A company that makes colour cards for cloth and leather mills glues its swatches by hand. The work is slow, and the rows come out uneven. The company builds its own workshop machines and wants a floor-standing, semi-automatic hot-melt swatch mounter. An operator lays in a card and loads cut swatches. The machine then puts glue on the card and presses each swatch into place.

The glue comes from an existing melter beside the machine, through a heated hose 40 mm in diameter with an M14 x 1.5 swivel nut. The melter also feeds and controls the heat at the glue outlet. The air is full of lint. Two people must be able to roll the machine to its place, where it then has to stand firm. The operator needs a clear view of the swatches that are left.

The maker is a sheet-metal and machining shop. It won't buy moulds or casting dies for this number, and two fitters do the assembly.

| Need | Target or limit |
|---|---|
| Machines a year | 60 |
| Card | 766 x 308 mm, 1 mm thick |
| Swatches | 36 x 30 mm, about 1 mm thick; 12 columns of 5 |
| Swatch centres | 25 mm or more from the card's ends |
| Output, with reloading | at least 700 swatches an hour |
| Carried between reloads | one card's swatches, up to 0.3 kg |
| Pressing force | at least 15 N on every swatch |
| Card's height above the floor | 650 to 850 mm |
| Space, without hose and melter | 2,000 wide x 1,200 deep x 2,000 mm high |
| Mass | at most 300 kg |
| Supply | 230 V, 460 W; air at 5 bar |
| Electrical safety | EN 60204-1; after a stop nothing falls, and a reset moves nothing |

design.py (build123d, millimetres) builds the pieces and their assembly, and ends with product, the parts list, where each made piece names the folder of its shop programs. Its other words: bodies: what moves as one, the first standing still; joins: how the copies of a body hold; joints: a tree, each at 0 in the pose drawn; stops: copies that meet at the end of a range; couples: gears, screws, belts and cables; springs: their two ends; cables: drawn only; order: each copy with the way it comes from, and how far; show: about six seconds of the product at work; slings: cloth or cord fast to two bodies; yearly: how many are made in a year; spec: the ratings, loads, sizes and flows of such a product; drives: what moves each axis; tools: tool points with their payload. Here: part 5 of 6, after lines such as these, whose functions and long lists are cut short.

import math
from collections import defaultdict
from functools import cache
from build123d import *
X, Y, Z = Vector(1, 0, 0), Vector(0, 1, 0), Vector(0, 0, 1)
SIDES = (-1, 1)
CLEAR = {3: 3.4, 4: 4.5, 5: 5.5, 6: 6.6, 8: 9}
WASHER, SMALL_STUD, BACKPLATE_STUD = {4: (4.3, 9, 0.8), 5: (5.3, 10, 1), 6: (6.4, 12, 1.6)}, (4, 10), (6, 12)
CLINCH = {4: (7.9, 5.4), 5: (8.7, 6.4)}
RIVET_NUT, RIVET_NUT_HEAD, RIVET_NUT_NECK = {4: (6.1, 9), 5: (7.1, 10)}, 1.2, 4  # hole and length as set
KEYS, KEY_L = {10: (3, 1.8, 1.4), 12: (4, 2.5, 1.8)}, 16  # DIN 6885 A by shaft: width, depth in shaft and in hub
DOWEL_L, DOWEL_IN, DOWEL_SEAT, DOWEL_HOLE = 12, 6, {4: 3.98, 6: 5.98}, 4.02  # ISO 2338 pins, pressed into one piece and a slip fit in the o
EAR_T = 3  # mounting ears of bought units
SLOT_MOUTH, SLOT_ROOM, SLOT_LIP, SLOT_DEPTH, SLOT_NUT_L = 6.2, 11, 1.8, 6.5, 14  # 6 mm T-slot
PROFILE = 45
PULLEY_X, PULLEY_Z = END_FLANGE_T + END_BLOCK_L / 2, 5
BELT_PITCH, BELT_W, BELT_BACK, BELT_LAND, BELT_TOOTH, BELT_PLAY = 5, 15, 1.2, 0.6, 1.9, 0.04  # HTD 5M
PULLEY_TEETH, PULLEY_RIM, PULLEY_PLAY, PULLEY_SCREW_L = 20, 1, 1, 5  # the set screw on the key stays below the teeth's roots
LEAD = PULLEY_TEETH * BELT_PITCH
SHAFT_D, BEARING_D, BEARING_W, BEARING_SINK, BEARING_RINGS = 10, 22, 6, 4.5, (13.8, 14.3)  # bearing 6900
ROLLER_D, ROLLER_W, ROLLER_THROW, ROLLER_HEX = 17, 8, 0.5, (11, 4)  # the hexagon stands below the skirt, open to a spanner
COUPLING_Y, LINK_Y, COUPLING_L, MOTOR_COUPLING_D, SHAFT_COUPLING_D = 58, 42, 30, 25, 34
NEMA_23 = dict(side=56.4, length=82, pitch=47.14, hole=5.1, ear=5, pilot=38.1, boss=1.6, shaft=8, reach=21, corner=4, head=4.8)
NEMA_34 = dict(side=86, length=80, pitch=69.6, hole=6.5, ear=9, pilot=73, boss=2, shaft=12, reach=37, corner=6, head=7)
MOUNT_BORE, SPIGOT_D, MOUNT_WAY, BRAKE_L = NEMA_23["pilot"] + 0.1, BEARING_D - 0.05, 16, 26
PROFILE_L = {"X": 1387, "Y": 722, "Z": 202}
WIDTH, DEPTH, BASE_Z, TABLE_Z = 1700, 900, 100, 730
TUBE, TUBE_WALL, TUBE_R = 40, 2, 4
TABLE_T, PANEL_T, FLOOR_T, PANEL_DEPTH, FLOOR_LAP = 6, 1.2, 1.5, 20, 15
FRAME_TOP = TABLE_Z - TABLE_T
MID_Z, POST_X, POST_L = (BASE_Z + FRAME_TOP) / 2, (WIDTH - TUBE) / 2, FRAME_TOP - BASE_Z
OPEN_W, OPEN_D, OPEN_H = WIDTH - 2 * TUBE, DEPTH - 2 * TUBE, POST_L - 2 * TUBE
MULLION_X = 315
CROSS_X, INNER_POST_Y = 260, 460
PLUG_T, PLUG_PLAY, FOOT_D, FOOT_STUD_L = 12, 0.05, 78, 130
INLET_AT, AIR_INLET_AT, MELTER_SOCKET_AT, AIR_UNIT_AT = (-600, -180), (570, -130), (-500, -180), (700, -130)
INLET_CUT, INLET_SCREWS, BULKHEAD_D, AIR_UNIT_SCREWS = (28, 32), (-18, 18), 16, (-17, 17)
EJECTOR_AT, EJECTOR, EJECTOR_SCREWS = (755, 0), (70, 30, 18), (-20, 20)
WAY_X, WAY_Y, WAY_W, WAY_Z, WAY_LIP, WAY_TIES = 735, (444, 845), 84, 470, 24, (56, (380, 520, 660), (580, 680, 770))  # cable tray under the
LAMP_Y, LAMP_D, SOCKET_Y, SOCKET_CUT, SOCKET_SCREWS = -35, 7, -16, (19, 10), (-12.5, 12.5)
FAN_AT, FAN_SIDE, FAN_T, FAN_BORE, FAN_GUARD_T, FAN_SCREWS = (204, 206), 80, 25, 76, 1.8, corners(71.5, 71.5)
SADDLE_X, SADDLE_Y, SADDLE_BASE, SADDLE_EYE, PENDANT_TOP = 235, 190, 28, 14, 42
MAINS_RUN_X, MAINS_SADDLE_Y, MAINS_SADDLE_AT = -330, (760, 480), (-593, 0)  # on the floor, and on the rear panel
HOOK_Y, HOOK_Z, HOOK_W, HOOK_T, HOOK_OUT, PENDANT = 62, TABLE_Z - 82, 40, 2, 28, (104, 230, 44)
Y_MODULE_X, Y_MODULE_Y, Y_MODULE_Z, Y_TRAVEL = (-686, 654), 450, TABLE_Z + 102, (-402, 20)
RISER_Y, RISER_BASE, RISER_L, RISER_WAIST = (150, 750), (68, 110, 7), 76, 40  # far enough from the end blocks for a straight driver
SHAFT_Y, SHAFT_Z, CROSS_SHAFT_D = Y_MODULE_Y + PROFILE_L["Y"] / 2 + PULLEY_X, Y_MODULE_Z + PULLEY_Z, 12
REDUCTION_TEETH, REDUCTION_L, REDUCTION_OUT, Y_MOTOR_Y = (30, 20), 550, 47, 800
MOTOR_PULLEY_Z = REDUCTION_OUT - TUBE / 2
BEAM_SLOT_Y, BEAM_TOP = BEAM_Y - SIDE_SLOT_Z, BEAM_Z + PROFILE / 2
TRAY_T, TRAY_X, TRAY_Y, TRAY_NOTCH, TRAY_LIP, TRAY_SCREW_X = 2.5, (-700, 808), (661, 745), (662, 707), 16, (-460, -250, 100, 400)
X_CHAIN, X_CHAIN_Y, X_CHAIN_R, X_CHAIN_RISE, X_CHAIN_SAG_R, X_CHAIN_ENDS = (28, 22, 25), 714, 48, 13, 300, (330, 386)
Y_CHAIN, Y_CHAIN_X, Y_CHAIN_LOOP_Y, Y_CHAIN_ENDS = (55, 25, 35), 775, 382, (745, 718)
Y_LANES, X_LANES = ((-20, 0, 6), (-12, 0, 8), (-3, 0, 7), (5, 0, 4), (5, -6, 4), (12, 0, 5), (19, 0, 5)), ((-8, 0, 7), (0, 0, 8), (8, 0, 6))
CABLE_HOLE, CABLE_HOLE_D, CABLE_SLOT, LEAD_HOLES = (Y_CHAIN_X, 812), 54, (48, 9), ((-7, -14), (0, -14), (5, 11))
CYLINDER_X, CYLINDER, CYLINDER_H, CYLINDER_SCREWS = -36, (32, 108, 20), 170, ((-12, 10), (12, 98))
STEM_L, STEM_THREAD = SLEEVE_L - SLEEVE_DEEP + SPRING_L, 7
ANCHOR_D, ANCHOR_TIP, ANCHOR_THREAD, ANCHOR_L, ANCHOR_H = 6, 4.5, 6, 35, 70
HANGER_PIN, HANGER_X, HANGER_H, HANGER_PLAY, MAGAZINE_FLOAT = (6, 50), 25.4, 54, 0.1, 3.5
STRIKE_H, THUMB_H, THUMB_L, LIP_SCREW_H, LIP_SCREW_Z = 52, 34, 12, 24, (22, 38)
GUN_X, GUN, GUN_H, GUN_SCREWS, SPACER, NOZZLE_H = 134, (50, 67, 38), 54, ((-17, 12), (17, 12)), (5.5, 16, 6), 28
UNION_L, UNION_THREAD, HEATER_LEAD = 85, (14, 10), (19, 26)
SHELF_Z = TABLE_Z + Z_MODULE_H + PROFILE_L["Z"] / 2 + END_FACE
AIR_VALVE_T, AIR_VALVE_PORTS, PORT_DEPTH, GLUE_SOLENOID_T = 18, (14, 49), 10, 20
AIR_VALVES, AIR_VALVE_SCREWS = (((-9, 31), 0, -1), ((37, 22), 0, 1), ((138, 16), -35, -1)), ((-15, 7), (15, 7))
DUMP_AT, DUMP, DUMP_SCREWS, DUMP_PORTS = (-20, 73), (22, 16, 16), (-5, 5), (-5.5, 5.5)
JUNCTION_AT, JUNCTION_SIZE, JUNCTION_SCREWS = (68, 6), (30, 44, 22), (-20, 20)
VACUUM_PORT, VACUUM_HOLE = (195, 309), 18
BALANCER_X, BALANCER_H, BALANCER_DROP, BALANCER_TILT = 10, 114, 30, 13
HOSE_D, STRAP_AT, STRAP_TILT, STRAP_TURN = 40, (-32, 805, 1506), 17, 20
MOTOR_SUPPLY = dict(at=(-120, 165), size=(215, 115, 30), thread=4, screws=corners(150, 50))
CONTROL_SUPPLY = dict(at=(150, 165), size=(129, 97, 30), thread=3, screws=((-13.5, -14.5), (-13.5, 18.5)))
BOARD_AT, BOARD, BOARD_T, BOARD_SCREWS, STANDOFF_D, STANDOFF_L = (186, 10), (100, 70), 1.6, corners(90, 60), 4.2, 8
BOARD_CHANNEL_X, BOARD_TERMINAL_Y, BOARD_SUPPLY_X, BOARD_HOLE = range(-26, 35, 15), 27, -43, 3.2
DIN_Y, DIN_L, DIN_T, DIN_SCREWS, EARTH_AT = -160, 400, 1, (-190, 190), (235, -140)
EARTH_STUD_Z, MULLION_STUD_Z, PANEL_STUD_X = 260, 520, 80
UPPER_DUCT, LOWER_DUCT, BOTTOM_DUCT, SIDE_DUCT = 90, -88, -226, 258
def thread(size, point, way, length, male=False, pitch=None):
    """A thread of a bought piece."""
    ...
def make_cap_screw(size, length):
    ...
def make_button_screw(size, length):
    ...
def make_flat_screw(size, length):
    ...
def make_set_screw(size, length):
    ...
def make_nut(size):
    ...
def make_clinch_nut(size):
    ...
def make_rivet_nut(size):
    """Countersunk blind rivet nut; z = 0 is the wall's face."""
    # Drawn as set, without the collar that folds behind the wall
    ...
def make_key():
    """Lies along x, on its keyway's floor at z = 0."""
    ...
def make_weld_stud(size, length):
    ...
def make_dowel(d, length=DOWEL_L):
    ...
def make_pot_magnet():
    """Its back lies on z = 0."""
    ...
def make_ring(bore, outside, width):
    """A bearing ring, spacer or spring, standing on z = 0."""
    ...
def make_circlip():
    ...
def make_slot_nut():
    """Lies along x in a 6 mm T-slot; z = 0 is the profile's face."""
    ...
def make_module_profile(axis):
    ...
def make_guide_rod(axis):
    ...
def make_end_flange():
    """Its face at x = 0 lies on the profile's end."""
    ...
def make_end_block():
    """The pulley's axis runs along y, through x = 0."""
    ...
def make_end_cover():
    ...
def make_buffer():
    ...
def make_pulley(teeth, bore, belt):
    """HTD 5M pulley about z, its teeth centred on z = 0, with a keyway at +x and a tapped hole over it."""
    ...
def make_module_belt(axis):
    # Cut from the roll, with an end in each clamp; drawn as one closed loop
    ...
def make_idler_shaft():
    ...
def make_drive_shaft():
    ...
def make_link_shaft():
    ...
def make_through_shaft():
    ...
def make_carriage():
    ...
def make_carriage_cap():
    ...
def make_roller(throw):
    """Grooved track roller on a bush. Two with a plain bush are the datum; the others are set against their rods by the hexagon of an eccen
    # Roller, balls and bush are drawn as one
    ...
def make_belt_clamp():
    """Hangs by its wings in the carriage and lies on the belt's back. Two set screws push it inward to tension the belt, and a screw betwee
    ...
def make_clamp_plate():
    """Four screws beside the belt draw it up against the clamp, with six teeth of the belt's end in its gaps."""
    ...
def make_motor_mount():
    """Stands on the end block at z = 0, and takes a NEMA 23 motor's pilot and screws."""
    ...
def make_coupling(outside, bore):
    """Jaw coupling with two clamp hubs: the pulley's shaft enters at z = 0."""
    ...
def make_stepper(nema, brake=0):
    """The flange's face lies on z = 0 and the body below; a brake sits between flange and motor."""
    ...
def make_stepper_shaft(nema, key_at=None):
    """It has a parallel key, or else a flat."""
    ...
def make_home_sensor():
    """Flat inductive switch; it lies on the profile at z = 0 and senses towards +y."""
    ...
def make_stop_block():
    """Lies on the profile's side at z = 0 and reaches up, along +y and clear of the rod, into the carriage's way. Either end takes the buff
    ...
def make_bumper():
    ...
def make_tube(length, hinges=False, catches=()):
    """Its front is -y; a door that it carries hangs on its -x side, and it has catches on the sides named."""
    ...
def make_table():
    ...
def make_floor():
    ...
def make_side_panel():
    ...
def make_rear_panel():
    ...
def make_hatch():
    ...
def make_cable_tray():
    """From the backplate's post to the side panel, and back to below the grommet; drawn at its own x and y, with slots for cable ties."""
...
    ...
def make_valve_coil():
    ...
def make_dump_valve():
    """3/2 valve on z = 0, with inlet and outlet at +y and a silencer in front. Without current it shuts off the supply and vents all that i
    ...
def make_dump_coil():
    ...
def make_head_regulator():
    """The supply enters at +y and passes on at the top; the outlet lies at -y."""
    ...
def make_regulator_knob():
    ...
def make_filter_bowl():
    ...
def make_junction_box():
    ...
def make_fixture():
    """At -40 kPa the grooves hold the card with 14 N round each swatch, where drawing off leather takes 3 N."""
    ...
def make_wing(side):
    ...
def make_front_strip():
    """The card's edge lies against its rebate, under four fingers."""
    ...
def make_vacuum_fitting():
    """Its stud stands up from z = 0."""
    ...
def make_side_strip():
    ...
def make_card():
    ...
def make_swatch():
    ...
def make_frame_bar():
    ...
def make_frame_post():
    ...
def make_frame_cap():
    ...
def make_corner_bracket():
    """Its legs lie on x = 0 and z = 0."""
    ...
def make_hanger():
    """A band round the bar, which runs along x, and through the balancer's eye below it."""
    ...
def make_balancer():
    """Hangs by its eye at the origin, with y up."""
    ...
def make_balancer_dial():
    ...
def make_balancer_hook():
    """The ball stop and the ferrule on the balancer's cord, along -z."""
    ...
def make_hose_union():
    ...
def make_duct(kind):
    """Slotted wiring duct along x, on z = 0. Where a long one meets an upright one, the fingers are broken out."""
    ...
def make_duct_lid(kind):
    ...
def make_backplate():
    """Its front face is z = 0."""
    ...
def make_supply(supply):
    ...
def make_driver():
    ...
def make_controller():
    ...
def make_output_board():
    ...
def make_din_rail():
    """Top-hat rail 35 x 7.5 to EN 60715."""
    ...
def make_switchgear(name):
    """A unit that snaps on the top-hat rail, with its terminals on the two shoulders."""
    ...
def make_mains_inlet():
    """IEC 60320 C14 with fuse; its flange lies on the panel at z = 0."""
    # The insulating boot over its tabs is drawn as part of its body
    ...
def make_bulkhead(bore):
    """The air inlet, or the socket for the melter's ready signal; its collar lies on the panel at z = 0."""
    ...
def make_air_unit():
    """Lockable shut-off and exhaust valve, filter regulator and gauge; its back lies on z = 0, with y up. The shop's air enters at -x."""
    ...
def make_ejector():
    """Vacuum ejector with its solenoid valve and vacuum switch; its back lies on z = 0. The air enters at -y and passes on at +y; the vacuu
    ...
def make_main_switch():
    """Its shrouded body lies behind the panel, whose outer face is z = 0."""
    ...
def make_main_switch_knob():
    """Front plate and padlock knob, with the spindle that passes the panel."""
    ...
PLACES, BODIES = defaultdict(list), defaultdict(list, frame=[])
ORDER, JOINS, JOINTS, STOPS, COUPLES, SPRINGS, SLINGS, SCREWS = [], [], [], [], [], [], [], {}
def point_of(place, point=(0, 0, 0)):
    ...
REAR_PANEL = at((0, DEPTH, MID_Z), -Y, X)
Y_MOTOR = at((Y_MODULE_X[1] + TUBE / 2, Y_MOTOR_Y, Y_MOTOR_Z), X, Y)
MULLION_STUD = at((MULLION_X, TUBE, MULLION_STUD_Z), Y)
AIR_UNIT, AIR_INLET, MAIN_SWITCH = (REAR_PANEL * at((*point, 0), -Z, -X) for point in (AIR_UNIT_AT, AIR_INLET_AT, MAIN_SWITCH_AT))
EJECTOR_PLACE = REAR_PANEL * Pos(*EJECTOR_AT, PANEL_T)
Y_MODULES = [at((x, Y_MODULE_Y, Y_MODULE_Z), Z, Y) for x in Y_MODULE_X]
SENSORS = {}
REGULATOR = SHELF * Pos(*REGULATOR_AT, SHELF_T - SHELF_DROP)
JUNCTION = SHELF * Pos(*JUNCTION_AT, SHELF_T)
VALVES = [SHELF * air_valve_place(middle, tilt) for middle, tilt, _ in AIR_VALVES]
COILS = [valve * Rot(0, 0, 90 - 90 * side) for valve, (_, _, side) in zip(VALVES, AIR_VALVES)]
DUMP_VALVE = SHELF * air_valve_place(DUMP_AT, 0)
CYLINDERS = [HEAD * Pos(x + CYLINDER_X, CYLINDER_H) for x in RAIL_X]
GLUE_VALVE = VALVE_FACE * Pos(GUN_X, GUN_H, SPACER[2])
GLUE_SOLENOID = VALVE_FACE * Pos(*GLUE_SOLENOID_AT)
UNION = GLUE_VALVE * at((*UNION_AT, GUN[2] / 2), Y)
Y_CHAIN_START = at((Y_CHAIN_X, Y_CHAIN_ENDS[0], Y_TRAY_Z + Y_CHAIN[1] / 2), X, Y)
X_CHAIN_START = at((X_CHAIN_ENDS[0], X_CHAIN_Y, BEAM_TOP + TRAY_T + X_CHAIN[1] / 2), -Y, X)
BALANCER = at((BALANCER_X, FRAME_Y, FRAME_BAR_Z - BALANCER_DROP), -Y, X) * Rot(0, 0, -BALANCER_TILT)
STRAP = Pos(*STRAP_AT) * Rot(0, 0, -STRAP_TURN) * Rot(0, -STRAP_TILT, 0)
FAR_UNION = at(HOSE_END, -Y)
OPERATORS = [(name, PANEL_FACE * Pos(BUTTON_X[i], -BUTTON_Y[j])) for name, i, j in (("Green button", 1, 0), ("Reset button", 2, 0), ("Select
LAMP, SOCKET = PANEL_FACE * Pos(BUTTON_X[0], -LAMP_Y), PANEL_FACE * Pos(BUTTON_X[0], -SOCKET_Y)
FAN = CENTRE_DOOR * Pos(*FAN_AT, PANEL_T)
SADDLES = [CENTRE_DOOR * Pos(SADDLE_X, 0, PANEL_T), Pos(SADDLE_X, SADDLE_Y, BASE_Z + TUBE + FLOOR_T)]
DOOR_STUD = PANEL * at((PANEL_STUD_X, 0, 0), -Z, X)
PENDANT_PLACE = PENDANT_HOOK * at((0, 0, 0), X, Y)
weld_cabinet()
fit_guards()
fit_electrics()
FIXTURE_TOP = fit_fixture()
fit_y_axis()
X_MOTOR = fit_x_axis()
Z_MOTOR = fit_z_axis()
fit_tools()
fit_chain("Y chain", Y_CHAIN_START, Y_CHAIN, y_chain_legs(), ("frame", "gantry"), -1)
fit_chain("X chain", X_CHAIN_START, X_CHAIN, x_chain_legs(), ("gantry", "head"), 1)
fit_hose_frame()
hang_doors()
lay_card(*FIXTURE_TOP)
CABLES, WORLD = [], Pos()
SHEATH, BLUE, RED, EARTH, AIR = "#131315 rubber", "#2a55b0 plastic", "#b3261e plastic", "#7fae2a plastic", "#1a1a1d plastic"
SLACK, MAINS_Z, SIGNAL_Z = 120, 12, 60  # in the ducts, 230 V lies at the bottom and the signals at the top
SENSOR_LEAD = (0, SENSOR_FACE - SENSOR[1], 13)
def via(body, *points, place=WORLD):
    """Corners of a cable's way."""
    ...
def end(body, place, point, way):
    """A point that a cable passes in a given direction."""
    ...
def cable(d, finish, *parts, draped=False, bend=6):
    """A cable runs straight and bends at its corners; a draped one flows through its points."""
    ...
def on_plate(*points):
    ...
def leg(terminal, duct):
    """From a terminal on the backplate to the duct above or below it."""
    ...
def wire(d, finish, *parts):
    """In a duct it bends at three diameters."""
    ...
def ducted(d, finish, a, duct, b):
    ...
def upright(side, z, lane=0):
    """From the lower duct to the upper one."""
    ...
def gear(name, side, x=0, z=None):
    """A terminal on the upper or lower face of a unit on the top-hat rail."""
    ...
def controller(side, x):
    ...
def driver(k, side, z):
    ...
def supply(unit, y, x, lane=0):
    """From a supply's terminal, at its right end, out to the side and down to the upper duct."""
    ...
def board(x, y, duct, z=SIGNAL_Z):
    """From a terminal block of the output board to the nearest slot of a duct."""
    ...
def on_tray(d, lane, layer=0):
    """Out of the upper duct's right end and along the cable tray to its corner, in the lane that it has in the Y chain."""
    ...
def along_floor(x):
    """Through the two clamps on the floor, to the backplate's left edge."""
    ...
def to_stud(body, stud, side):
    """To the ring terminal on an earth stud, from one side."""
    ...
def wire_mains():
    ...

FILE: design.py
def wire_cabinet():
    for k in range(3):
        wire(4, RED, supply(MOTOR_SUPPLY, -10 - 12 * k, 30 - 10 * k), leg(driver(k, 1, 22 + 5 * k), UPPER_DUCT)[::-1])
        ducted(4, BLUE, controller(-1, -60 + 10 * k), LOWER_DUCT + 4 - 4 * k, driver(2 - k, -1, SIGNAL_Z))
        ducted(3, BLUE, gear("Safety relay", 1, 0, 44 + 4 * k), LOWER_DUCT + 4 - 4 * k, driver(k, -1, 44))  # enable
    wire(4, RED, supply(CONTROL_SUPPLY, -20, 230, -4), upright(1, 20)[::-1], leg(gear("Terminal strip", 1, 70), LOWER_DUCT)[::-1])
    ducted(4, RED, gear("Terminal strip", 1, -40), LOWER_DUCT - 4, controller(-1, -30))
    ducted(4, RED, gear("Terminal strip", 1, -70), LOWER_DUCT, gear("Safety relay", 1, 0, 20))
    ducted(3, BLUE, gear("Safety relay", -1), BOTTOM_DUCT, gear("Contactor", -1))
    ducted(3, BLUE, gear("Safety relay", 1, 0, 32), LOWER_DUCT + 6, controller(-1, -20))  # stop input
    ducted(3, RED, gear("Safety relay", 1, 0, 66), LOWER_DUCT, gear("Terminal strip", 1, -60))  # plus of dump valve, brake and glue solenoid
    wire(4, RED, board(BOARD_SUPPLY_X, 0, LOWER_DUCT + 4, 40), leg(gear("Terminal strip", 1, -50), LOWER_DUCT + 4)[::-1])
    for k, x in enumerate(BOARD_CHANNEL_X):
        wire(2, BLUE, board(x, -BOARD_TERMINAL_Y, LOWER_DUCT + 6 - 3 * k), leg(controller(-1, 60 - 10 * k), LOWER_DUCT + 6 - 3 * k)[::-1])
        wire(2, RED, board(x, BOARD_TERMINAL_Y, UPPER_DUCT, SIGNAL_Z + 8), upright(1, SIGNAL_Z + 8, 6 - 3 * k)[::-1], leg(gear("Terminal strip", 1, 60 - 10 * k), LOWER_DUCT)[::-1])
    x, y = MELTER_SOCKET_AT
    wire(4, SHEATH, via("frame", (x, y, 16), (x, y, 60), (x + 60, BASE_Z + TUBE + 16 - MID_Z, 60), place=REAR_PANEL), along_floor(3), on_plate((MAINS_RUN_X, LOWER_DUCT, SIGNAL_Z + 8), (-80, LOWER_DUCT, SIGNAL_Z + 8)), leg(controller(-1, 0), LOWER_DUCT)[::-1])


def pipe_cabinet():
    """The air goes from the unit behind the cabinet through the ejector's manifold to the head; the ejector draws on the fixture's grooves."""
    (long, wide, high), rear = EJECTOR, DEPTH - PANEL_T - EJECTOR[2] / 2
    cable(8, BLUE, end("frame", AIR_UNIT, (41, 0, 25), X), end("frame", AIR_INLET, (-35, 0, 70), X), end("frame", AIR_INLET, (0, 0, 10), -Z), draped=True)
    cable(8, BLUE, via("frame", (0, 0, -16), (0, 0, -90), place=AIR_INLET), via("frame", (0, -130, 90), (0, -90, high / 2), (0, -wide / 2 - 12, high / 2), place=EJECTOR_PLACE))
    port, x, y = point_of(EJECTOR_PLACE, (-long / 2 - 12, 0, high / 2)), Y_CHAIN_X - 27, WAY_Y[0] + WAY_W / 2 + 27
    z = WAY_Z + FLOOR_T + 3
    cable(6, BLUE, via("frame", port, port - X * 45, (port.X - 45, rear, z + 14), (x, CABLE_HOLE[1], z + 14), (x, y, z), (CROSS_X + 100, y, z), (CROSS_X + 45, y, z + 60), (CROSS_X + 45, VACUUM_PORT[1], FRAME_TOP - 110), (*VACUUM_PORT, FRAME_TOP - 110), (*VACUUM_PORT, TABLE_Z - 18)))
    plug = point_of(EJECTOR_PLACE, (25, 8, high + 11))
    wire(4, SHEATH, leg(controller(1, 0), UPPER_DUCT), on_tray(4, 25), via("frame", (Y_CHAIN_X + 25, CABLE_HOLE[1], z), (plug.X, plug.Y, z + 10), plug))


def wire_door():
    """The leads leave the door near its hinges, and hang in a slack loop between a clamp on the door and one on the floor."""
    strip = [gear("Terminal strip", -1, x) for x in range(-10, 60, 10)]
    targets = [strip[0], gear("Safety relay", -1, 0, 64), strip[1], gear("Safety relay", -1, 0, 24), *strip[2:]]
    leads = [(3.5, SHEATH, point_of(place, (0, 0, -deep))) for place, deep in [*[(place, 50) for _, place in OPERATORS], (LAMP, 16), (SOCKET, 12)]]
    leads += [(2, colour, point_of(FAN, (x, 0, FAN_T))) for colour, x in ((RED, -2), (BLUE, 2))]
    for k, ((d, finish, p), target) in enumerate(zip(leads, targets)):
        x, z, y = 4 * (k % 3 - 1), EAR_T + SADDLE_EYE / 2 + 4 * (k // 3 - 1), 95 + 4 * k
        door = via("centre door", p, (p.X, y, p.Z), (SADDLE_X + x, y, max(p.Z, MID_Z + 120))) + via("centre door", (x, -50, z), (x, 60, z), place=SADDLES[0])
        floor = via("frame", (x - SLACK, -SLACK, z + 80), (x, -55, z), (x, 45, z), place=SADDLES[1])
        duct = BOTTOM_DUCT - 4 * (k % 3) + 2
        wire(d, finish, door, floor, on_plate((SIDE_DUCT + 45, duct, 130), (SIDE_DUCT + 45, duct, target[2] + 10), (SIDE_DUCT - 20, duct, target[2] + 10)), leg(target, duct)[::-1])
    cable(3, EARTH, to_stud("centre door", DOOR_STUD, Y)[::-1], via("frame", (SADDLE_X - 30, 70, MULLION_STUD_Z - SLACK), (MULLION_X, 70, MULLION_STUD_Z - SLACK)), to_stud("frame", MULLION_STUD, Y))
    ducted(6, BLUE, gear("Terminal strip", 1, -30), LOWER_DUCT, controller(-1, -10))
    hanging = [(87, 535), (133, 424), (202, 300), (294, 162), (364, 90), (443, 66), (554, 69), (636, 100), (716, 201), (790, 311)]
    foot = (0, PENDANT_TOP - PENDANT[1] - 28, PENDANT[2] / 2)
    cable(7, SHEATH, end("centre door", SOCKET, (0, 0, 38), Z), end("centre door", SOCKET, (10, -36, 70), (0.35, -1, 0)), via("frame", *[(x, -30, z) for x, z in hanging]), via("frame", (852, -8, 384)), end("frame", PENDANT_PLACE, foot, Y), draped=True)


def in_chain(start, legs, lane, bodies, out=0):
    """A cable's way through a drag chain, in one of its lanes."""
    runs = [0, legs[0][0], legs[0][0] + legs[1][0] / 2, legs[0][0] + legs[1][0], *([sum(length for length, _ in legs[:3])] * (len(legs) > 3)), sum(length for length, _ in legs)]
    ways = [Vector(chain_point(legs, run + 0.1)) - Vector(chain_point(legs, run)) for run in runs]
    return [s for k, (run, way) in enumerate(zip(runs, ways)) for s in end(bodies[k > 3], start, (*chain_point(legs, run, out), lane), way)]


def to_table(d, lane, y=0, layer=0):
    """Along the tray to below the table's grommet."""
    tray = on_tray(d, lane, layer)
    return tray + via("frame", (Y_CHAIN_X + lane, CABLE_HOLE[1] + y, tray[-1][1].Z))


def to_gantry(lane, y=0, out=0):
    """Through the grommet and the Y chain."""
    return via("frame", (Y_CHAIN_X + lane, CABLE_HOLE[1] + y, Y_CHAIN_START.position.Z - out)) + in_chain(Y_CHAIN_START, y_chain_legs(), lane, ("frame", "gantry"), out)


def to_head(y_lane, x_lane):
    """On over the tray and through the X chain."""
    x, y, z = Y_CHAIN_X + y_lane, X_CHAIN_Y - x_lane, BEAM_TOP - Y_CHAIN[1] / 2
    turn = via("gantry", (x, TRAY_Y[1] + 40, z), (x, TRAY_Y[1] + 40, z + 70), (x, y, z + 70), (TRAY_NOTCH[0] - 50, y, X_CHAIN_START.position.Z))
    return to_gantry(y_lane) + turn + in_chain(X_CHAIN_START, x_chain_legs(), x_lane, ("gantry", "head"))


def motor_plug(nema, brake=0, x=0):
    return (x, -nema["side"] / 2 - 6, 7 - nema["length"] - brake)


def wire_switches():
    """The lead of the Y limit switch lies in the slot under its profile, and those of the X switches on the tray."""
    low, floor = TABLE_Z + 35, -PROFILE / 2 + SLOT_LIP + 2.2
    home, limit = (point_of(SENSORS[name], SENSOR_LEAD) for name in ("Y home", "Y limit"))
    runs = [point_of(Y_MODULES[1], (y - Y_MODULE_Y, 0, z)) for y, z in ((RISER_Y[1] - 60, -55), (RISER_Y[1] - 100, floor), (limit.Y + 80, floor), (limit.Y + 40, -55))]
    for k, (way, (x, y)) in enumerate(zip(([(home.X + 25, RISER_Y[1] - 60, low), *runs, limit - Z * 40, limit], [(home.X, home.Y, low), home]), LEAD_HOLES)):
        wire(4, SHEATH, leg(controller(1, 10 + 10 * k), UPPER_DUCT), to_table(4, x, y, 1), via("frame", (Y_CHAIN_X + x, CABLE_HOLE[1] + y, low), *way))
    (lane, y), near = LEAD_HOLES[2], X_CHAIN_Y - X_CHAIN[0] / 2
    for layer, (name, (_, out, d)) in enumerate(zip(("X home", "X limit"), Y_LANES[3:5])):
        lead, x, z = point_of(SENSORS[name], SENSOR_LEAD), Y_CHAIN_X + lane, BEAM_TOP - Y_CHAIN[1] / 2 + out
        over = via("gantry", (x, TRAY_Y[1] + 15, z), (x, TRAY_Y[1] + 15, z + 60), (x, near, z + 60), (TRAY_NOTCH[0] - 20, near, lead.Z + 6 * layer))
        along = [(X_CHAIN_ENDS[1], near - d, BEAM_TOP + TRAY_T + d / 2), (lead.X + 80, near - d, BEAM_TOP + TRAY_T + d / 2)] * layer
        wire(d, SHEATH, leg(controller(1, 30 + 10 * layer), UPPER_DUCT), to_table(d, lane, y * layer, layer), to_gantry(lane, y * layer, out), over, via("gantry", *along, (lead.X, near, lead.Z), lead))


def wire_gantry():
    plug, z = point_of(Y_MOTOR, motor_plug(NEMA_34)), WAY_Z + FLOOR_T + 3.5
    wire(7, SHEATH, leg(driver(0, 1, 48), UPPER_DUCT - 6), on_tray(7, -20), via("frame", (Y_CHAIN_X - 20, plug.Y, z + 10), (plug.X, plug.Y, z + 30), plug))
    z = BEAM_TOP - Y_CHAIN[1] / 2
    for lane, x, arc in ((12, -3, [(794, 752, 1008), (778, 690, 1056)]), (19, 3, [(806, 752, 1016), (798, 690, 1070)])):  # the X motor's two phases
        loop = end("gantry", WORLD, (Y_CHAIN_X + lane + 4, TRAY_Y[1] + 22, z + 28), Z) + end("gantry", WORLD, arc[0], (0, -0.7, 1)) + end("gantry", WORLD, arc[1], (-0.5, -0.5, 1))
        wire(5, SHEATH, leg(driver(1, 1, 52 + x), UPPER_DUCT), to_table(5, lane), to_gantry(lane), loop, end("gantry", X_MOTOR, motor_plug(NEMA_23, x=x), Y))
    plug, z = point_of(Z_MOTOR, motor_plug(NEMA_23, BRAKE_L)), point_of(X_CHAIN_START, chain_point(x_chain_legs(), sum(length for length, _ in x_chain_legs()))).Z
    wire(7, SHEATH, leg(driver(2, 1, 40), UPPER_DUCT + 6), to_table(7, -3), to_head(-3, -8), via("head", (plug.X - 70, X_CHAIN_Y + 8, z), (plug.X, X_CHAIN_Y + 8, plug.Z), plug))
    box = point_of(JUNCTION, (JUNCTION_SIZE[0] / 2, -12, 14))
    wire(8, SHEATH, leg(gear("Terminal strip", 1, 0), LOWER_DUCT + 6.5), upright(1, 28), to_table(8, -12), to_head(-12, 0), via("head", (box.X + 70, X_CHAIN_Y, z), box + X * 70, box))
    port, lane = point_of(DUMP_VALVE, (DUMP_PORTS[1], DUMP[1] / 2 + 8, DUMP[2] / 2)), Y_LANES[0][0]
    outlet = via("frame", (0, EJECTOR[1] / 2 + 12, EJECTOR[2] / 2), (0, 90, EJECTOR[2] / 2), place=EJECTOR_PLACE) + via("frame", (Y_CHAIN_X + lane, CABLE_HOLE[1], FRAME_TOP - 120))
    x, y = X_CHAIN_ENDS[1] + 45, X_CHAIN_Y - 52
    cable(6, AIR, outlet, to_head(lane, 8), via("head", (x, X_CHAIN_Y - 8, z), (x, y, z), (port.X, y, z), (port.X, port.Y + 50, port.Z + 25), port + Z * 25, port))


def valve_port(k, x, y, leaving):
    return end("head", VALVES[k], (x * AIR_VALVE_PORTS[0] / 2, y * AIR_VALVE_PORTS[1] / 2, AIR_VALVE_T / 2), y * leaving * Y)


def pipe_head():
    """All air passes the dump valve. The regulator sets the pushers to 1.5 bar, 30 N; the valve lift and the glue valve take the full 5 bar."""
    def tube(*parts):
        cable(4, AIR, *parts, draped=True)

    cable(6, AIR, end("head", DUMP_VALVE, (DUMP_PORTS[0], DUMP[1] / 2 + 8, DUMP[2] / 2), Y), via("head", (322, 560, 1282), (300, 625, 1245), (296, 655, 1195)), end("head", REGULATOR, (0, 25, 17), -Y), draped=True)
    tube(end("head", REGULATOR, (0, -25, 17), -Y), via("head", (283, 528, 1202), (306, 514, 1256), (356, 522, 1277), (394, 538, 1257)), valve_port(1, 1, 1, -1))
    tube(valve_port(1, -1, 1, 1), via("head", (378, 550, 1256)), valve_port(0, 1, 1, -1))
    tube(end("head", REGULATOR, (0, 0, 33), Z), via("head", (322, 575, 1252), (362, 556, 1272), (417, 548, 1270), (470, 542, 1246)), end("head", VALVES[2], (-AIR_VALVE_PORTS[0] / 2, AIR_VALVE_PORTS[1] / 2, AIR_VALVE_T / 2), (0.4, -1, 0)))
    sag = via("head", (545, 532, 1212), (556, 524, 1165), (574, 518, 1118)) + via("valve lift", (533, 495, 1083), (488, 478, 1028))
    tube(valve_port(2, 1, 1, 1), sag, end("valve lift", GLUE_SOLENOID, (0, 27, GLUE_SOLENOID_T / 2), -Y))
    for k, cylinder in zip((1, 0, 2), CYLINDERS):
        for x, port in zip((1, -1), cylinder_ports()):
            top = point_of(cylinder, (port[0], CYLINDER[1] + 12, port[2]))
            tube(valve_port(k, x, -1, 1), end("tool plate", WORLD, top, -Z), end("tool plate", cylinder, port, -Y))
    for x, port in zip(SIDES, gun_ports()):  # PTFE, for the valve's heat
        cable(4, "#b9bcc2 plastic", end("valve lift", GLUE_SOLENOID, (7 * x, -27, GLUE_SOLENOID_T / 2), -Y), end("valve lift", GLUE_VALVE, port, -Y))

def wire_head():
    wide, long, high = JUNCTION_SIZE
    for coil, (_, _, side), x in zip(COILS, AIR_VALVES, (-8, 0, 8)):
        top = point_of(coil, (33, side * 11, AIR_VALVE_T / 2))
        cable(3, SHEATH, end("head", JUNCTION, (x, -12, high), Z), via("head", (top.X, top.Y + 22, SHELF_Z + 62)), end("head", coil, (33, side * 11, AIR_VALVE_T / 2), -side * Y), draped=True)
    cable(3, SHEATH, end("head", JUNCTION, (-8, 0, high), Z), via("head", (385, 580, 1255), (330, 565, 1272)), end("head", DUMP_VALVE, (-DUMP[0] / 2 - 7, DUMP[1] / 2 - 1, DUMP[2] / 2), -Y), draped=True)
    cable(3, SHEATH, end("head", JUNCTION, (wide / 2, 0, 14), X), end("head", Z_MOTOR, (-NEMA_23["side"] / 2, 0, -BRAKE_L), X))
    for u in SIDES:  # the glue solenoid's two leads
        sag = via("head", (500, 622 + u, 1188), (545, 640 + u, 1160), (545, 600 + u, 1085)) + via("valve lift", (535, 520 + u, 1000))
        cable(2, SHEATH, end("head", JUNCTION, (wide / 2, 12 + u, 14), X), sag, end("valve lift", GLUE_SOLENOID, (19, 0, GLUE_SOLENOID_T / 2 - u), -X), draped=True)
    sensor = point_of(SENSORS["Z home"], SENSOR_LEAD)
    rear = point_of(JUNCTION, (-10, long / 2, 12))
    cable(3, SHEATH, via("head", rear, rear + Y * 24, (sensor.X, rear.Y + 24, rear.Z), (sensor.X, rear.Y + 24, sensor.Z), sensor))
    for k, cylinder in enumerate(CYLINDERS):  # reed switches
        rear, top = point_of(JUNCTION, (11, long / 2, 7 + 5 * k)), point_of(cylinder, (0, CYLINDER[1], 14))
        under = via("head", rear, rear + Y * (22 + 4 * k), (rear.X + 4 * k, rear.Y + 22 + 4 * k, SHELF_Z - 70), (rear.X + 4 * k, top.Y, SHELF_Z - 70))
        cable(2.5, SHEATH, under, via("tool plate", top + Z * 30, top))


def hang_hose():
    rising = via("valve lift", (564, 460, 1008), (591, 457, 1082), (635, 457, 1173), (663, 462, 1260), (662, 484, 1352)) + end("valve lift", WORLD, (600, 540, 1444), (-0.74, 0.45, 0.47))
    falling = via("frame", (-174, 860, 1401), (-285, 925, 1249), (-346, 945, 1054), (-358, 950, 883), (-338, 950, 718), (-325, 960, 310))
    strap = [s for x in (36, -36) for s in end("frame", STRAP, (x, 0, 0), -X)]
    cable(HOSE_D, SHEATH, end("valve lift", UNION, (0, 0, UNION_L), Z), rising, strap, falling, end("frame", FAR_UNION, (0, 0, UNION_L), -Z), draped=True)
    cable(HOSE_D + 6, SHEATH, strap)  # the tape by which it hangs
    cable(22, SHEATH, via("valve lift", (541, 468, 942), (538, 466, 1000), (565, 456, 1075), (618, 440, 1155), (624, 440, 1233)), draped=True)  # its spare lead and plug
    cable(6, "#8d8f94 rubber", [s for y in (0, 23) for s in end("valve lift", GLUE_VALVE, (HEATER_LEAD[0], GUN[1] + y, HEATER_LEAD[1]), Y)], via("valve lift", (524, 440, 915), (540, 436, 965)), end("valve lift", WORLD, (556, 443, 1000), (0.3, 0.4, 1)), draped=True)
    cable(2, "#3a3b3e plastic", end("frame", BALANCER, (0, -BALANCER_H, 0), -Y), end("frame", BALANCER, (0, -BALANCER_H - 32, 0), -Y), end("frame", STRAP, (0, 0, HOSE_D / 2), (-0.6, 0.3, -1)))


wire_mains()
wire_cabinet()
pipe_cabinet()
wire_door()
wire_switches()
wire_gantry()
pipe_head()
wire_head()
hang_hose()


def copies(piece, shape):
    return [place * shape for place in PLACES[piece]]


if __name__ == "__main__":
    assembly = Compound(children=[
        *copies("Long rail", make_tube(OPEN_W)),  # Long rail
        *copies("Hinge post", make_tube(POST_L, hinges=True)),  # Hinge post
        *copies("Rear post", make_tube(POST_L)),  # Rear post
        *copies("Cross rail", make_tube(OPEN_D)),  # Cross rail
        *copies("Floor", make_floor()),  # Floor
        *copies("Inner post", make_tube(OPEN_H)),  # Inner post
        *copies("Catch mullion", make_tube(OPEN_H, catches=SIDES)),  # Catch mullion
        *copies("Hinge mullion", make_tube(OPEN_H, hinges=True, catches=(1,))),  # Hinge mullion
        *copies("Backplate stud", make_weld_stud(*BACKPLATE_STUD)),  # Backplate stud
        *copies("Earth stud", make_weld_stud(*SMALL_STUD)),  # Earth stud
        *copies("Motor plate", make_motor_plate()),  # Motor plate
        *copies("Jack lug", make_jack_lug()),  # Jack lug
        *copies("Cable tray", make_cable_tray()),  # Cable tray
        *copies("Side panel", make_side_panel()),  # Side panel
        *copies("Pendant hook", make_pendant_hook()),  # Pendant hook
        *copies("Rear panel", make_rear_panel()),  # Rear panel
        *copies("Table", make_table()),  # Table
        *copies("Foot plug", make_foot_plug()),  # Foot plug
        *copies("Castor pad", make_castor_pad()),  # Castor pad
        *copies("Levelling foot", make_foot()),  # Levelling foot
        *copies("Foot pad", make_foot_pad()),  # Foot pad
        *copies("Castor plate", make_castor_plate()),  # Castor plate
        *copies("Castor fork", make_castor_fork()),  # Castor fork
        *copies("Castor wheel", make_castor_wheel()),  # Castor wheel
        *copies("Table grommet", make_table_grommet()),  # Table grommet
        *copies("Left guard", make_left_guard()),  # Left guard
        *copies("Guard nose", make_guard_nose()),  # Guard nose
        *copies("Guard cheek", make_guard_cheek()),  # Guard cheek
        *copies("Rear guard", make_rear_guard()),  # Rear guard
        *copies("Guard post", make_guard_post()),  # Guard post
        *copies("Right guard", make_right_guard()),  # Right guard
        *copies("Y tray", make_y_tray()),  # Y tray
        *copies("Clinch nut M4", make_clinch_nut(4)),  # Clinch nut M4
        *copies("Washer M5", make_ring(*WASHER[5])),  # Washer M5
        *copies("Earth terminal", make_ring(CLEAR[4], 8, DIN_T)),  # Earth terminal
        *copies("Nut M4", make_nut(4)),  # Nut M4
        *copies("Backplate", make_backplate()),  # Backplate
        *copies("Standoff", make_ring(3, STANDOFF_D, STANDOFF_L)),  # Standoff
        *copies("Output board", make_output_board()),  # Output board
        *copies("Motor supply", make_supply(MOTOR_SUPPLY)),  # Motor supply
        *copies("Control supply", make_supply(CONTROL_SUPPLY)),  # Control supply
        *copies("Stepper driver", make_driver()),  # Stepper driver
        *copies("Motion controller", make_controller()),  # Motion controller
        *copies("DIN rail", make_din_rail()),  # DIN rail
        *copies("Breaker", make_switchgear("Breaker")),  # Breaker
        *copies("Contactor", make_switchgear("Contactor")),  # Contactor
        *copies("Safety relay", make_switchgear("Safety relay")),  # Safety relay
        *copies("Terminal strip", make_switchgear("Terminal strip")),  # Terminal strip
        *copies("Long duct", make_duct("Long")),  # Long duct
        *copies("Upright duct", make_duct("Upright")),  # Upright duct
        *copies("Long duct lid", make_duct_lid("Long")),  # Long duct lid
        *copies("Upright duct lid", make_duct_lid("Upright")),  # Upright duct lid
        *copies("Washer M6", make_ring(*WASHER[6])),  # Washer M6
        *copies("Nut M6", make_nut(6)),  # Nut M6
        *copies("Mains inlet", make_mains_inlet()),  # Mains inlet
        *copies("Nut M3", make_nut(3)),  # Nut M3
        *copies("Air inlet", make_bulkhead(8)),  # Air inlet
        *copies("Bulkhead nut", make_panel_nut(BULKHEAD_D)),  # Bulkhead nut
        *copies("Melter socket", make_bulkhead(5)),  # Melter socket
        *copies("Air unit", make_air_unit()),  # Air unit
        *copies("Ejector", make_ejector()),  # Ejector
        *copies("Main switch", make_main_switch()),  # Main switch
        *copies("Main switch knob", make_main_switch_knob()),  # Main switch knob
        *copies("Fixture", make_fixture()),  # Fixture
        *copies("Vacuum fitting", make_vacuum_fitting()),  # Vacuum fitting
        *copies("Left wing", make_wing("Left")),  # Left wing
        *copies("Right wing", make_wing("Right")),  # Right wing
        *copies("Front strip", make_front_strip()),  # Front strip
        *copies("Side strip", make_side_strip()),  # Side strip
        *copies("Washer M4", make_ring(*WASHER[4])),  # Washer M4
        *copies("Y profile", make_module_profile("Y")),  # Y profile
        *copies("Y guide rod", make_guide_rod("Y")),  # Y guide rod
        *copies("Slot nut", make_slot_nut()),  # Slot nut
        *copies("Carriage", make_carriage()),  # Carriage
        *copies("Dowel 4x12", make_dowel(4)),  # Dowel 4x12
        *copies("Datum roller", make_roller(0)),  # Datum roller
        *copies("Track roller", make_roller(ROLLER_THROW)),  # Track roller
        *copies("Belt clamp", make_belt_clamp()),  # Belt clamp
        *copies("Clamp plate", make_clamp_plate()),  # Clamp plate
        *copies("Carriage cap", make_carriage_cap()),  # Carriage cap
        *copies("End flange", make_end_flange()),  # End flange
        *copies("End block", make_end_block()),  # End block
        *copies("Module pulley", make_pulley(PULLEY_TEETH, SHAFT_D, BELT_W)),  # Module pulley
        *copies("Idler shaft", make_idler_shaft()),  # Idler shaft
        *copies("Parallel key", make_key()),  # Parallel key
        *copies("Bearing outer ring", make_ring(BEARING_RINGS[1], BEARING_D, BEARING_W)),  # Bearing outer ring
        *copies("Bearing inner ring", make_ring(SHAFT_D, BEARING_RINGS[0], BEARING_W)),  # Bearing inner ring
        *copies("Circlip", make_circlip()),  # Circlip
        *copies("Link shaft", make_link_shaft()),  # Link shaft
        *copies("Y belt", make_module_belt("Y")),  # Y belt
        *copies("End cover", make_end_cover()),  # End cover
        *copies("Buffer", make_buffer()),  # Buffer
        *copies("Riser", make_riser()),  # Riser
        *copies("Dowel 6x12", make_dowel(6)),  # Dowel 6x12
        *copies("Stop block", make_stop_block()),  # Stop block
        *copies("Stop bar", make_stop_bar()),  # Stop bar
        *copies("Rubber buffer", make_bumper()),  # Rubber buffer
        *copies("Shaft coupling", make_coupling(SHAFT_COUPLING_D, CROSS_SHAFT_D)),  # Shaft coupling
        *copies("Cross shaft", make_cross_shaft()),  # Cross shaft
        *copies("Through shaft", make_through_shaft()),  # Through shaft
        *copies("Home sensor", make_home_sensor()),  # Home sensor
        *copies("Reduction pulley", make_pulley(REDUCTION_TEETH[0], SHAFT_D, BELT_W)),  # Reduction pulley
        *copies("Y motor", make_stepper(NEMA_34)),  # Y motor
        *copies("Y motor shaft", make_stepper_shaft(NEMA_34, MOTOR_PULLEY_Z)),  # Y motor shaft
        *copies("Motor pulley", make_pulley(REDUCTION_TEETH[1], NEMA_34["shaft"], BELT_W)),  # Motor pulley
        *copies("Nut plate", make_nut_plate()),  # Nut plate
        *copies("Belt shield", make_belt_shield()),  # Belt shield
        *copies("Reduction belt", make_reduction_belt()),  # Reduction belt
        *copies("Belt guard", make_belt_guard()),  # Belt guard
        *copies("Motor guard", make_motor_guard()),  # Motor guard
        *copies("Hatch", make_hatch()),  # Hatch
        *copies("X profile", make_module_profile("X")),  # X profile
        *copies("X guide rod", make_guide_rod("X")),  # X guide rod
        *copies("Drive shaft", make_drive_shaft()),  # Drive shaft
        *copies("X belt", make_module_belt("X")),  # X belt
        *copies("Beam adapter", make_adapter()),  # Beam adapter
        *copies("X tray", make_x_tray()),  # X tray
        *copies("Motor mount", make_motor_mount()),  # Motor mount
        *copies("Motor coupling", make_coupling(MOTOR_COUPLING_D, NEMA_23["shaft"])),  # Motor coupling
        *copies("X motor", make_stepper(NEMA_23)),  # X motor
        *copies("X motor shaft", make_stepper_shaft(NEMA_23)),  # X motor shaft
        *copies("Head plate", make_head_plate()),  # Head plate
        *copies("Z profile", make_module_profile("Z")),  # Z profile
        *copies("Z guide rod", make_guide_rod("Z")),  # Z guide rod
        *copies("Z belt", make_module_belt("Z")),  # Z belt
        *copies("Valve shelf", make_valve_shelf()),  # Valve shelf
        *copies("Z motor", make_stepper(NEMA_23, BRAKE_L)),  # Z motor
        *copies("Z motor shaft", make_stepper_shaft(NEMA_23)),  # Z motor shaft
        *copies("Head regulator", make_head_regulator()),  # Head regulator
        *copies("Regulator knob", make_regulator_knob()),  # Regulator knob
        *copies("Filter bowl", make_filter_bowl()),  # Filter bowl
        *copies("Junction box", make_junction_box()),  # Junction box
        *copies("Air valve", make_air_valve()),  # Air valve
        *copies("Valve coil", make_valve_coil()),  # Valve coil
        *copies("Port plug", make_port_plug()),  # Port plug
        *copies("Dump valve", make_dump_valve()),  # Dump valve
        *copies("Dump coil", make_dump_coil()),  # Dump coil
        *copies("Z plate", make_z_plate()),  # Z plate
        *copies("Dowel 6x50", make_dowel(*HANGER_PIN)),  # Dowel 6x50
        *copies("Cover pillar", make_pillar()),  # Cover pillar
        *copies("Hinge pillar", make_hinge_pillar()),  # Hinge pillar
        *copies("Pot magnet", make_pot_magnet()),  # Pot magnet
        *copies("Spring anchor", make_spring_anchor()),  # Spring anchor
        *copies("Balance spring", make_balance_spring()),  # Balance spring
        *copies("Rail", make_rail()),  # Rail
        *copies("Guide block", make_guide_block()),  # Guide block
        *copies("Air cylinder", make_cylinder()),  # Air cylinder
        *copies("Piston rod", make_piston_rod()),  # Piston rod
        *copies("Slide arm", make_arm()),  # Slide arm
        *copies("Pusher sleeve", make_pusher_sleeve()),  # Pusher sleeve
        *copies("Plunger spring", make_plunger_spring()),  # Plunger spring
        *copies("Plunger", make_plunger()),  # Plunger
        *copies("Shoulder screw", make_shoulder_screw()),  # Shoulder screw
        *copies("Valve plate", make_valve_plate()),  # Valve plate
        *copies("Heat spacer", make_ring(*SPACER)),  # Heat spacer
        *copies("Glue valve", make_glue_valve()),  # Glue valve
        *copies("Glue valve fittings", make_glue_valve_fittings()),  # Glue valve fittings
        *copies("Nozzle", make_nozzle()),  # Nozzle
        *copies("Glue solenoid", make_glue_solenoid()),  # Glue solenoid
        *copies("Hose union", make_hose_union()),  # Hose union
        *copies("Magazine", make_magazine()),  # Magazine
        *copies("Magazine window", make_magazine_window()),  # Magazine window
        *copies("Separator", make_separator()),  # Separator
        *copies("Magazine lip", make_lip()),  # Magazine lip
        *copies("Thumb screw", make_thumb_screw()),  # Thumb screw
        *copies("Head cover", make_head_cover()),  # Head cover
        *copies("Cover window", make_cover_window()),  # Cover window
        *copies("Cover lug", make_cover_lug()),  # Cover lug
        *copies("Y chain", make_drag_chain(Y_CHAIN, y_chain_legs(), Y_LANES)),  # Y chain
        *copies("X chain", make_drag_chain(X_CHAIN, x_chain_legs(), X_LANES)),  # X chain
        *copies("Frame bar", make_frame_bar()),  # Frame bar
        *copies("Frame cap", make_frame_cap()),  # Frame cap
        *copies("Frame post", make_frame_post()),  # Frame post
        *copies("Corner bracket", make_corner_bracket()),  # Corner bracket
        *copies("Balancer", make_balancer()),  # Balancer
        *copies("Balancer dial", make_balancer_dial()),  # Balancer dial
        *copies("Hanger", make_hanger()),  # Hanger
        *copies("Balancer hook", make_balancer_hook()),  # Balancer hook
        *copies("Side door", make_side_door()),  # Side door
        *copies("Clinch nut M5", make_clinch_nut(5)),  # Clinch nut M5
        *copies("Door pull", make_door_pull()),  # Door pull
        *copies("Frame leaf", make_frame_leaf()),  # Frame leaf
        *copies("Door leaf", make_door_leaf()),  # Door leaf
        *copies("Rivet nut M5", make_rivet_nut(5)),  # Rivet nut M5
        *copies("Rivet nut M4", make_rivet_nut(4)),  # Rivet nut M4
        *copies("Door catch", make_catch()),  # Door catch
        *copies("Centre door", make_centre_door()),  # Centre door
        *copies("Button panel", make_button_panel()),  # Button panel
        *copies("Green button bezel", make_button_barrel()),  # Green button bezel
        *copies("Green button", make_button_cap()),  # Green button
        *copies("Contact block", make_contact_block()),  # Contact block
        *copies("Reset button bezel", make_button_barrel()),  # Reset button bezel
        *copies("Reset button", make_button_cap()),  # Reset button
        *copies("Selector bezel", make_button_barrel()),  # Selector bezel
        *copies("Selector", make_selector_knob()),  # Selector
        *copies("Stop button bezel", make_button_barrel()),  # Stop button bezel
        *copies("Stop button", make_mushroom()),  # Stop button
        *copies("Power lamp", make_lamp()),  # Power lamp
        *copies("Lamp nut", make_panel_nut(LAMP_D)),  # Lamp nut
        *copies("Pendant socket", make_pendant_socket()),  # Pendant socket
        *copies("Fan frame", make_fan_frame()),  # Fan frame
        *copies("Fan rotor", make_fan_rotor()),  # Fan rotor
        *copies("Fan guard", make_fan_guard()),  # Fan guard
        *copies("Cable saddle", make_cable_saddle()),  # Cable saddle
        *copies("Pendant plug", make_pendant_plug()),  # Pendant plug
        *copies("Pendant", make_pendant()),  # Pendant
        *copies("Card", make_card()),  # Card
        *copies("Dark swatch", make_swatch()),  # Dark swatch
        *copies("Tan swatch", make_swatch()),  # Tan swatch
        *copies("Button screw M3x5", make_button_screw(3, 5)),  # Button screw M3x5
        *copies("Button screw M3x6", make_button_screw(3, 6)),  # Button screw M3x6
        *copies("Button screw M3x8", make_button_screw(3, 8)),  # Button screw M3x8
        *copies("Button screw M4x5", make_button_screw(4, 5)),  # Button screw M4x5
        *copies("Button screw M4x8", make_button_screw(4, 8)),  # Button screw M4x8
        *copies("Button screw M4x12", make_button_screw(4, 12)),  # Button screw M4x12
        *copies("Button screw M4x20", make_button_screw(4, 20)),  # Button screw M4x20
        *copies("Button screw M4x35", make_button_screw(4, 35)),  # Button screw M4x35
        *copies("Button screw M5x6", make_button_screw(5, 6)),  # Button screw M5x6
        *copies("Button screw M5x8", make_button_screw(5, 8)),  # Button screw M5x8
        *copies("Button screw M5x25", make_button_screw(5, 25)),  # Button screw M5x25
        *copies("Button screw M8x10", make_button_screw(8, 10)),  # Button screw M8x10
        *copies("Cap screw M3x12", make_cap_screw(3, 12)),  # Cap screw M3x12
        *copies("Cap screw M3x20", make_cap_screw(3, 20)),  # Cap screw M3x20
        *copies("Cap screw M3x25", make_cap_screw(3, 25)),  # Cap screw M3x25
        *copies("Cap screw M3x35", make_cap_screw(3, 35)),  # Cap screw M3x35
        *copies("Cap screw M4x12", make_cap_screw(4, 12)),  # Cap screw M4x12
        *copies("Cap screw M4x20", make_cap_screw(4, 20)),  # Cap screw M4x20
        *copies("Cap screw M4x25", make_cap_screw(4, 25)),  # Cap screw M4x25
        *copies("Cap screw M5x10", make_cap_screw(5, 10)),  # Cap screw M5x10
        *copies("Cap screw M5x12", make_cap_screw(5, 12)),  # Cap screw M5x12
        *copies("Cap screw M5x14", make_cap_screw(5, 14)),  # Cap screw M5x14
        *copies("Cap screw M5x25", make_cap_screw(5, 25)),  # Cap screw M5x25
        *copies("Cap screw M5x35", make_cap_screw(5, 35)),  # Cap screw M5x35
        *copies("Cap screw M5x50", make_cap_screw(5, 50)),  # Cap screw M5x50
        *copies("Cap screw M5x65", make_cap_screw(5, 65)),  # Cap screw M5x65
        *copies("Cap screw M5x70", make_cap_screw(5, 70)),  # Cap screw M5x70
        *copies("Cap screw M5x75", make_cap_screw(5, 75)),  # Cap screw M5x75
        *copies("Cap screw M6x25", make_cap_screw(6, 25)),  # Cap screw M6x25
        *copies("Cap screw M8x25", make_cap_screw(8, 25)),  # Cap screw M8x25
        *copies("Flat screw M4x12", make_flat_screw(4, 12)),  # Flat screw M4x12
        *copies("Flat screw M5x10", make_flat_screw(5, 10)),  # Flat screw M5x10
        *copies("Flat screw M5x16", make_flat_screw(5, 16)),  # Flat screw M5x16
        *copies("Flat screw M6x12", make_flat_screw(6, 12)),  # Flat screw M6x12
        *copies("Flat screw M6x20", make_flat_screw(6, 20)),  # Flat screw M6x20
        *copies("Set screw M4x5", make_set_screw(4, 5)),  # Set screw M4x5
        *copies("Set screw M4x12", make_set_screw(4, 12)),  # Set screw M4x12
        *copies("Set screw M4x16", make_set_screw(4, 16)),  # Set screw M4x16
    ])


# ======================================================================================================================
# The product
# ======================================================================================================================
GREY, WHITE, BLACK, PLASTIC, RUBBER = "#c3c7d0 paint", "#d8d9e0 paint", "#17181b paint", "black plastic", "black rubber"
ANODISED = "#17181b anodised"
STEEL, SHEET, ALLOY, SHEET_ALLOY, SECTION, LAMINATE = "mild steel S235", "steel DC01", "aluminium 6061-T6", "aluminium 5052-H32", "aluminium 6063-T6", "phenolic laminate"


def made(material, finish, *names, **more):
    return {name: {"folder": name.lower().replace(" ", "_"), "material": material, "finish": finish, **more} for name in names}


def bought(name, material, finish, grams, threads=(), **more):
    return {"bought": name, "material": material, "finish": finish, "grams": grams, **({"threads": list(threads)} if threads else {}), **more}


def tapped(size, points, way, length):
    return [thread(size, (*p, 0)[:3], way, length) for p in points]


def operator(name, kind, colour):
    """A 22 mm operator to IEC 60947-5-1: bezel with its threaded barrel, and the part that the hand works."""
    return {f"{name} bezel": bought(kind, "zinc", "chrome", 18, [thread(22, (0, 0, 0), -Z, 14, True, 1)]), name: bought(kind, "ABS", colour, 6)}


def belt(axis):
    length = 2 * (PROFILE_L[axis] + 2 * PULLEY_X) + LEAD
    return bought(f"timing belt HTD 5M, open-ended, steel cords, {BELT_W} wide, {length:.0f} long", "rubber", RUBBER, round(0.055 * length), flexible=True)


def pulley(teeth, bore, width, grams):
    low = bore / 2 + KEYS[bore][2]
    return bought(f"timing pulley HTD 5M, {teeth} teeth, {width} mm belt, bore {bore} with keyway", "aluminium", "aluminium", grams, [thread(4, (low, 0, 0), X, teeth * BELT_PITCH / math.tau - 3 - low)])


def weld_stud(size, length, grams):
    return bought(f"weld stud M{size} x {length}, ISO 13918 PT, steel 4.8, copper plated", STEEL, "copper", grams, [thread(size, (0, 0, 1), Z, length - 1, True)])


def stepper(axis, name, grams, shaft_grams):
    return {f"{axis} motor": bought(name, "steel", BLACK, grams), f"{axis} motor shaft": bought(name, "steel", "steel", shaft_grams)}


FOOT, CASTOR, DOOR_HINGE = "levelling foot 78, stud M12 x 90", "swivel castor 65, nylon wheel, plate 77 x 67", "cabinet hinge 43 x 43, zinc"
GUIDEWAY, AIR_CYLINDER = "profile rail and carriage miniature 15, 225 long", "flat air cylinder 16 x 50 with flow restrictors, pilot check valve and reed switches, 100 N at 5 bar"
FAN_UNIT, BALANCER_UNIT, DUMP_UNIT = "fan 80 x 25, 24 V 2 W", "spring balancer 1.5 to 3 kg", "3/2 solenoid valve M5, normally closed, with silencer, 24 V 2.5 W"
HOT_VALVE, REGULATOR_UNIT, AIR_VALVE = "hot-melt glue valve, air-operated, heater 230 V 150 W with sensor and thermal fuse", "miniature filter regulator M5", "5/2 solenoid valve M5, 24 V 2.5 W"

PIECES = {
    **made(STEEL, GREY, "Long rail", "Cross rail", "Hinge post", "Rear post", "Inner post", "Hinge mullion", "Catch mullion", "Table", "Motor plate", "Jack lug", "Foot plug", "Castor pad", "Guard post"),
    **made(SHEET, GREY, "Floor", "Side panel", "Rear panel", "Hatch", "Cable tray", "Pendant hook", "Side door", "Centre door", "Button panel"),
    **made(SHEET, GREY, "Left guard", "Right guard", "Guard nose", "Guard cheek", "Rear guard", "Y tray"),
    **made(SHEET, BLACK, "Belt guard", "Belt shield", "Motor guard"),
    **made("galvanised steel DX51D", "zinc steel", "Backplate"),
    **made(SECTION, ANODISED, "X profile", "Y profile", "Z profile", "Carriage", "Riser"),
    **made(SECTION, "aluminium", "Frame post", "Frame bar"),
    **made(ALLOY, ANODISED, "End flange", "End block", "End cover", "Carriage cap", "Motor mount", "Beam adapter", "Stop block", "Head plate"),
    **made(ALLOY, "aluminium", "Z plate", "Slide arm", "Valve plate", "Magazine", "Cover pillar", "Hinge pillar", "Belt clamp", "Clamp plate", "Stop bar"),
    **made(STEEL, "zinc steel", "Nut plate"),
    **made(SHEET_ALLOY, "aluminium", "X tray"),
    **made(SHEET, WHITE, "Head cover", "Cover lug"),
    **made(SHEET_ALLOY, ANODISED, "Valve shelf"),
    **made("hardened shaft steel", "chrome", "X guide rod", "Y guide rod", "Z guide rod", "Cross shaft"),
    **made("steel C45", "blackened steel", "Idler shaft", "Drive shaft", "Link shaft", "Through shaft"),
    **made("stainless steel 303", "stainless steel", "Pusher sleeve"),
    **made("acetal (POM)", "white plastic", "Plunger"),
    **made("spring steel", "steel", "Plunger spring", "Balance spring"),
    **made("acrylic", "clear", "Magazine window"),
    **made("PC", "clear", "Cover window"),
    **made(LAMINATE, "#9a3a26 plastic", "Fixture"),
    **made(LAMINATE, "#6e3b24 plastic", "Left wing", "Right wing"),
    **made(LAMINATE, "#b85c30 plastic", "Front strip", "Side strip"),
    **made("FR4", "green plastic", "Output board"),
    **made("stainless spring steel 301", "stainless steel", "Magazine lip", "Separator", flexible=True),
    **SCREWS,  # those of the modules, the gantry and the head go in with medium threadlocker
    **{f"Nut M{size}": {"bought": f"ISO4032 M{size}", "finish": "zinc steel"} for size in (3, 4, 6)},
    **{f"Washer M{size}": {"bought": f"ISO7089 M{size}", "finish": "zinc steel"} for size in WASHER},
    **{f"Clinch nut M{size}": {"bought": f"CLINCH M{size}"} for size in CLINCH},
    **{f"Rivet nut M{size}": bought(f"blind rivet nut M{size}, countersunk head, sheet 1.5-4, steel", "steel", "zinc steel", 0.35 * size, [thread(size, (0, 0, -RIVET_NUT_NECK), -Z, length - RIVET_NUT_NECK)]) for size, (_, length) in RIVET_NUT.items()},
    "Parallel key": bought(f"parallel key DIN6885 A 3 x 3 x {KEY_L}, steel C45", "steel C45", "steel", 1.1),

    "Shoulder screw": bought(f"shoulder screw 4 x {STEM_L}, M3, 12.9", "steel", "blackened steel", 6.2, [thread(3, (0, 0, 0), -Z, STEM_THREAD, True)]),
    "Spring anchor": bought(f"spring anchor {ANCHOR_D} x {ANCHOR_L}, M4, with groove", "steel", "blackened steel", 9.5, [thread(4, (0, 0, 0), -Z, ANCHOR_THREAD, True)]),
    "Heat spacer": bought("ceramic spacer 5.5 x 16 x 6, steatite", "ceramic", "white plastic", 2.9),
    "Standoff": {"bought": f"STANDOFF M3x{STANDOFF_L}"},
    "Bearing outer ring": {"bought": "BEARING 6900"},
    "Bearing inner ring": {"bought": "BEARING 6900"},
    "Circlip": bought("shaft circlip DIN 471 10 x 1, groove 9.6 x 1.1", "spring steel", "blackened steel", 0.4, flexible=True),
    "Slot nut": bought("T-slot nut for profile, slot 6, M5, steel", "steel", "zinc steel", 4.5, [thread(5, (0, 0, -0.6), -Z, SLOT_DEPTH - 1.1)]),
    "Earth stud": weld_stud(*SMALL_STUD, 1),
    "Backplate stud": weld_stud(*BACKPLATE_STUD, 2.8),
    "Thumb screw": bought(f"knurled thumb screw DIN 464 M4 x {THUMB_L}", "steel", "zinc steel", 8.8, [thread(4, (0, 0, 0), -Z, THUMB_L, True)]),
    **{f"Dowel {d}x{length}": {"bought": f"ISO2338 {d}x{length}"} for d, length in ((4, DOWEL_L), (6, DOWEL_L), HANGER_PIN)},
    "Pot magnet": bought("pot magnet 16 x 4.5 with countersunk hole for M4, 40 N", "steel", "chrome", 5.6),
    "Levelling foot": bought(FOOT, "steel", "chrome", 600, [thread(12, (0, 0, 74), Z, FOOT_STUD_L - 74, True)]),
    "Foot pad": bought(FOOT, "rubber", "#a8642e rubber", 55),
    "Castor plate": bought(CASTOR, "steel", "zinc steel", 170),
    "Castor fork": bought(CASTOR, "steel", "zinc steel", 200),
    "Castor wheel": bought(CASTOR, "PA6", "#cfd49a plastic", 70),
    "Table grommet": bought("snap-in membrane grommet for a 54 hole in 6 mm plate", "rubber", RUBBER, 12),
    "Frame leaf": bought(DOOR_HINGE, "zinc", BLACK, 38),
    "Door leaf": bought(DOOR_HINGE, "zinc", BLACK, 32),
    "Door pull": bought("snap-in flush pull 37 x 93", "ABS", "chrome", 12),
    "Door catch": bought("magnetic catch, 40 N", "ABS", "white plastic", 14),
    **operator("Green button", "22 mm push button, green", "#12906e plastic"),
    **operator("Reset button", "22 mm push button, yellow", "#e0a51e plastic"),
    **operator("Stop button", "22 mm emergency stop button, mushroom 38, turn to release", "#c8142d plastic"),
    **operator("Selector", "22 mm selector switch, two positions", PLASTIC),
    "Contact block": bought("switch contact block with mounting ring, 1 NO + 1 NC, 24 V DC 3 A", "PA6", PLASTIC, 45, [thread(22, (0, 0, -PANEL_T), -Z, 14, pitch=1)]),
    "Power lamp": bought("signal lamp 7 mm, LED 24 V 0.2 W", "brass", PLASTIC, 6, [thread(LAMP_D, (0, 0, 0), -Z, 12, True, 0.75)]),
    "Lamp nut": bought("panel nut M7 x 0.75", "brass", "chrome", 1.2, [thread(LAMP_D, (0, 0, -PANEL_T), -Z, 3, pitch=0.75)]),
    "Pendant socket": bought("D-sub socket, 9 poles", "steel", "zinc steel", 9, tapped(3, [(x, 0, -PANEL_T) for x in SOCKET_SCREWS], -Z, 3)),
    "Pendant plug": bought("D-sub plug, 9 poles, with hood", "ABS", PLASTIC, 22),
    "Pendant": bought("teach pendant with display and keys, 24 V 3 W", "ABS", "#262a38 plastic", 520),
    "Fan frame": bought(FAN_UNIT, "PBT-GF30", PLASTIC, 60),
    "Fan rotor": bought(FAN_UNIT, "PBT-GF30", PLASTIC, 25),
    "Cable saddle": bought("self-adhesive cable clamp 28 x 28, for a bundle of 14", "PA6", "white plastic", 3),
    "Fan guard": bought("wire finger guard for an 80 mm fan", "steel", "chrome", 17),
    "Track roller": bought("sealed U-groove track roller 17 x 8 on an eccentric bush for M5, for a 6 mm rod", "steel", "steel", 14),
    "Datum roller": bought("sealed U-groove track roller 17 x 8 on a plain bush for M5, for a 6 mm rod", "steel", "steel", 14),
    "Module pulley": pulley(PULLEY_TEETH, SHAFT_D, BELT_W, 30),
    "Reduction pulley": pulley(REDUCTION_TEETH[0], SHAFT_D, BELT_W, 80),
    "Motor pulley": pulley(REDUCTION_TEETH[1], NEMA_34["shaft"], BELT_W, 27),
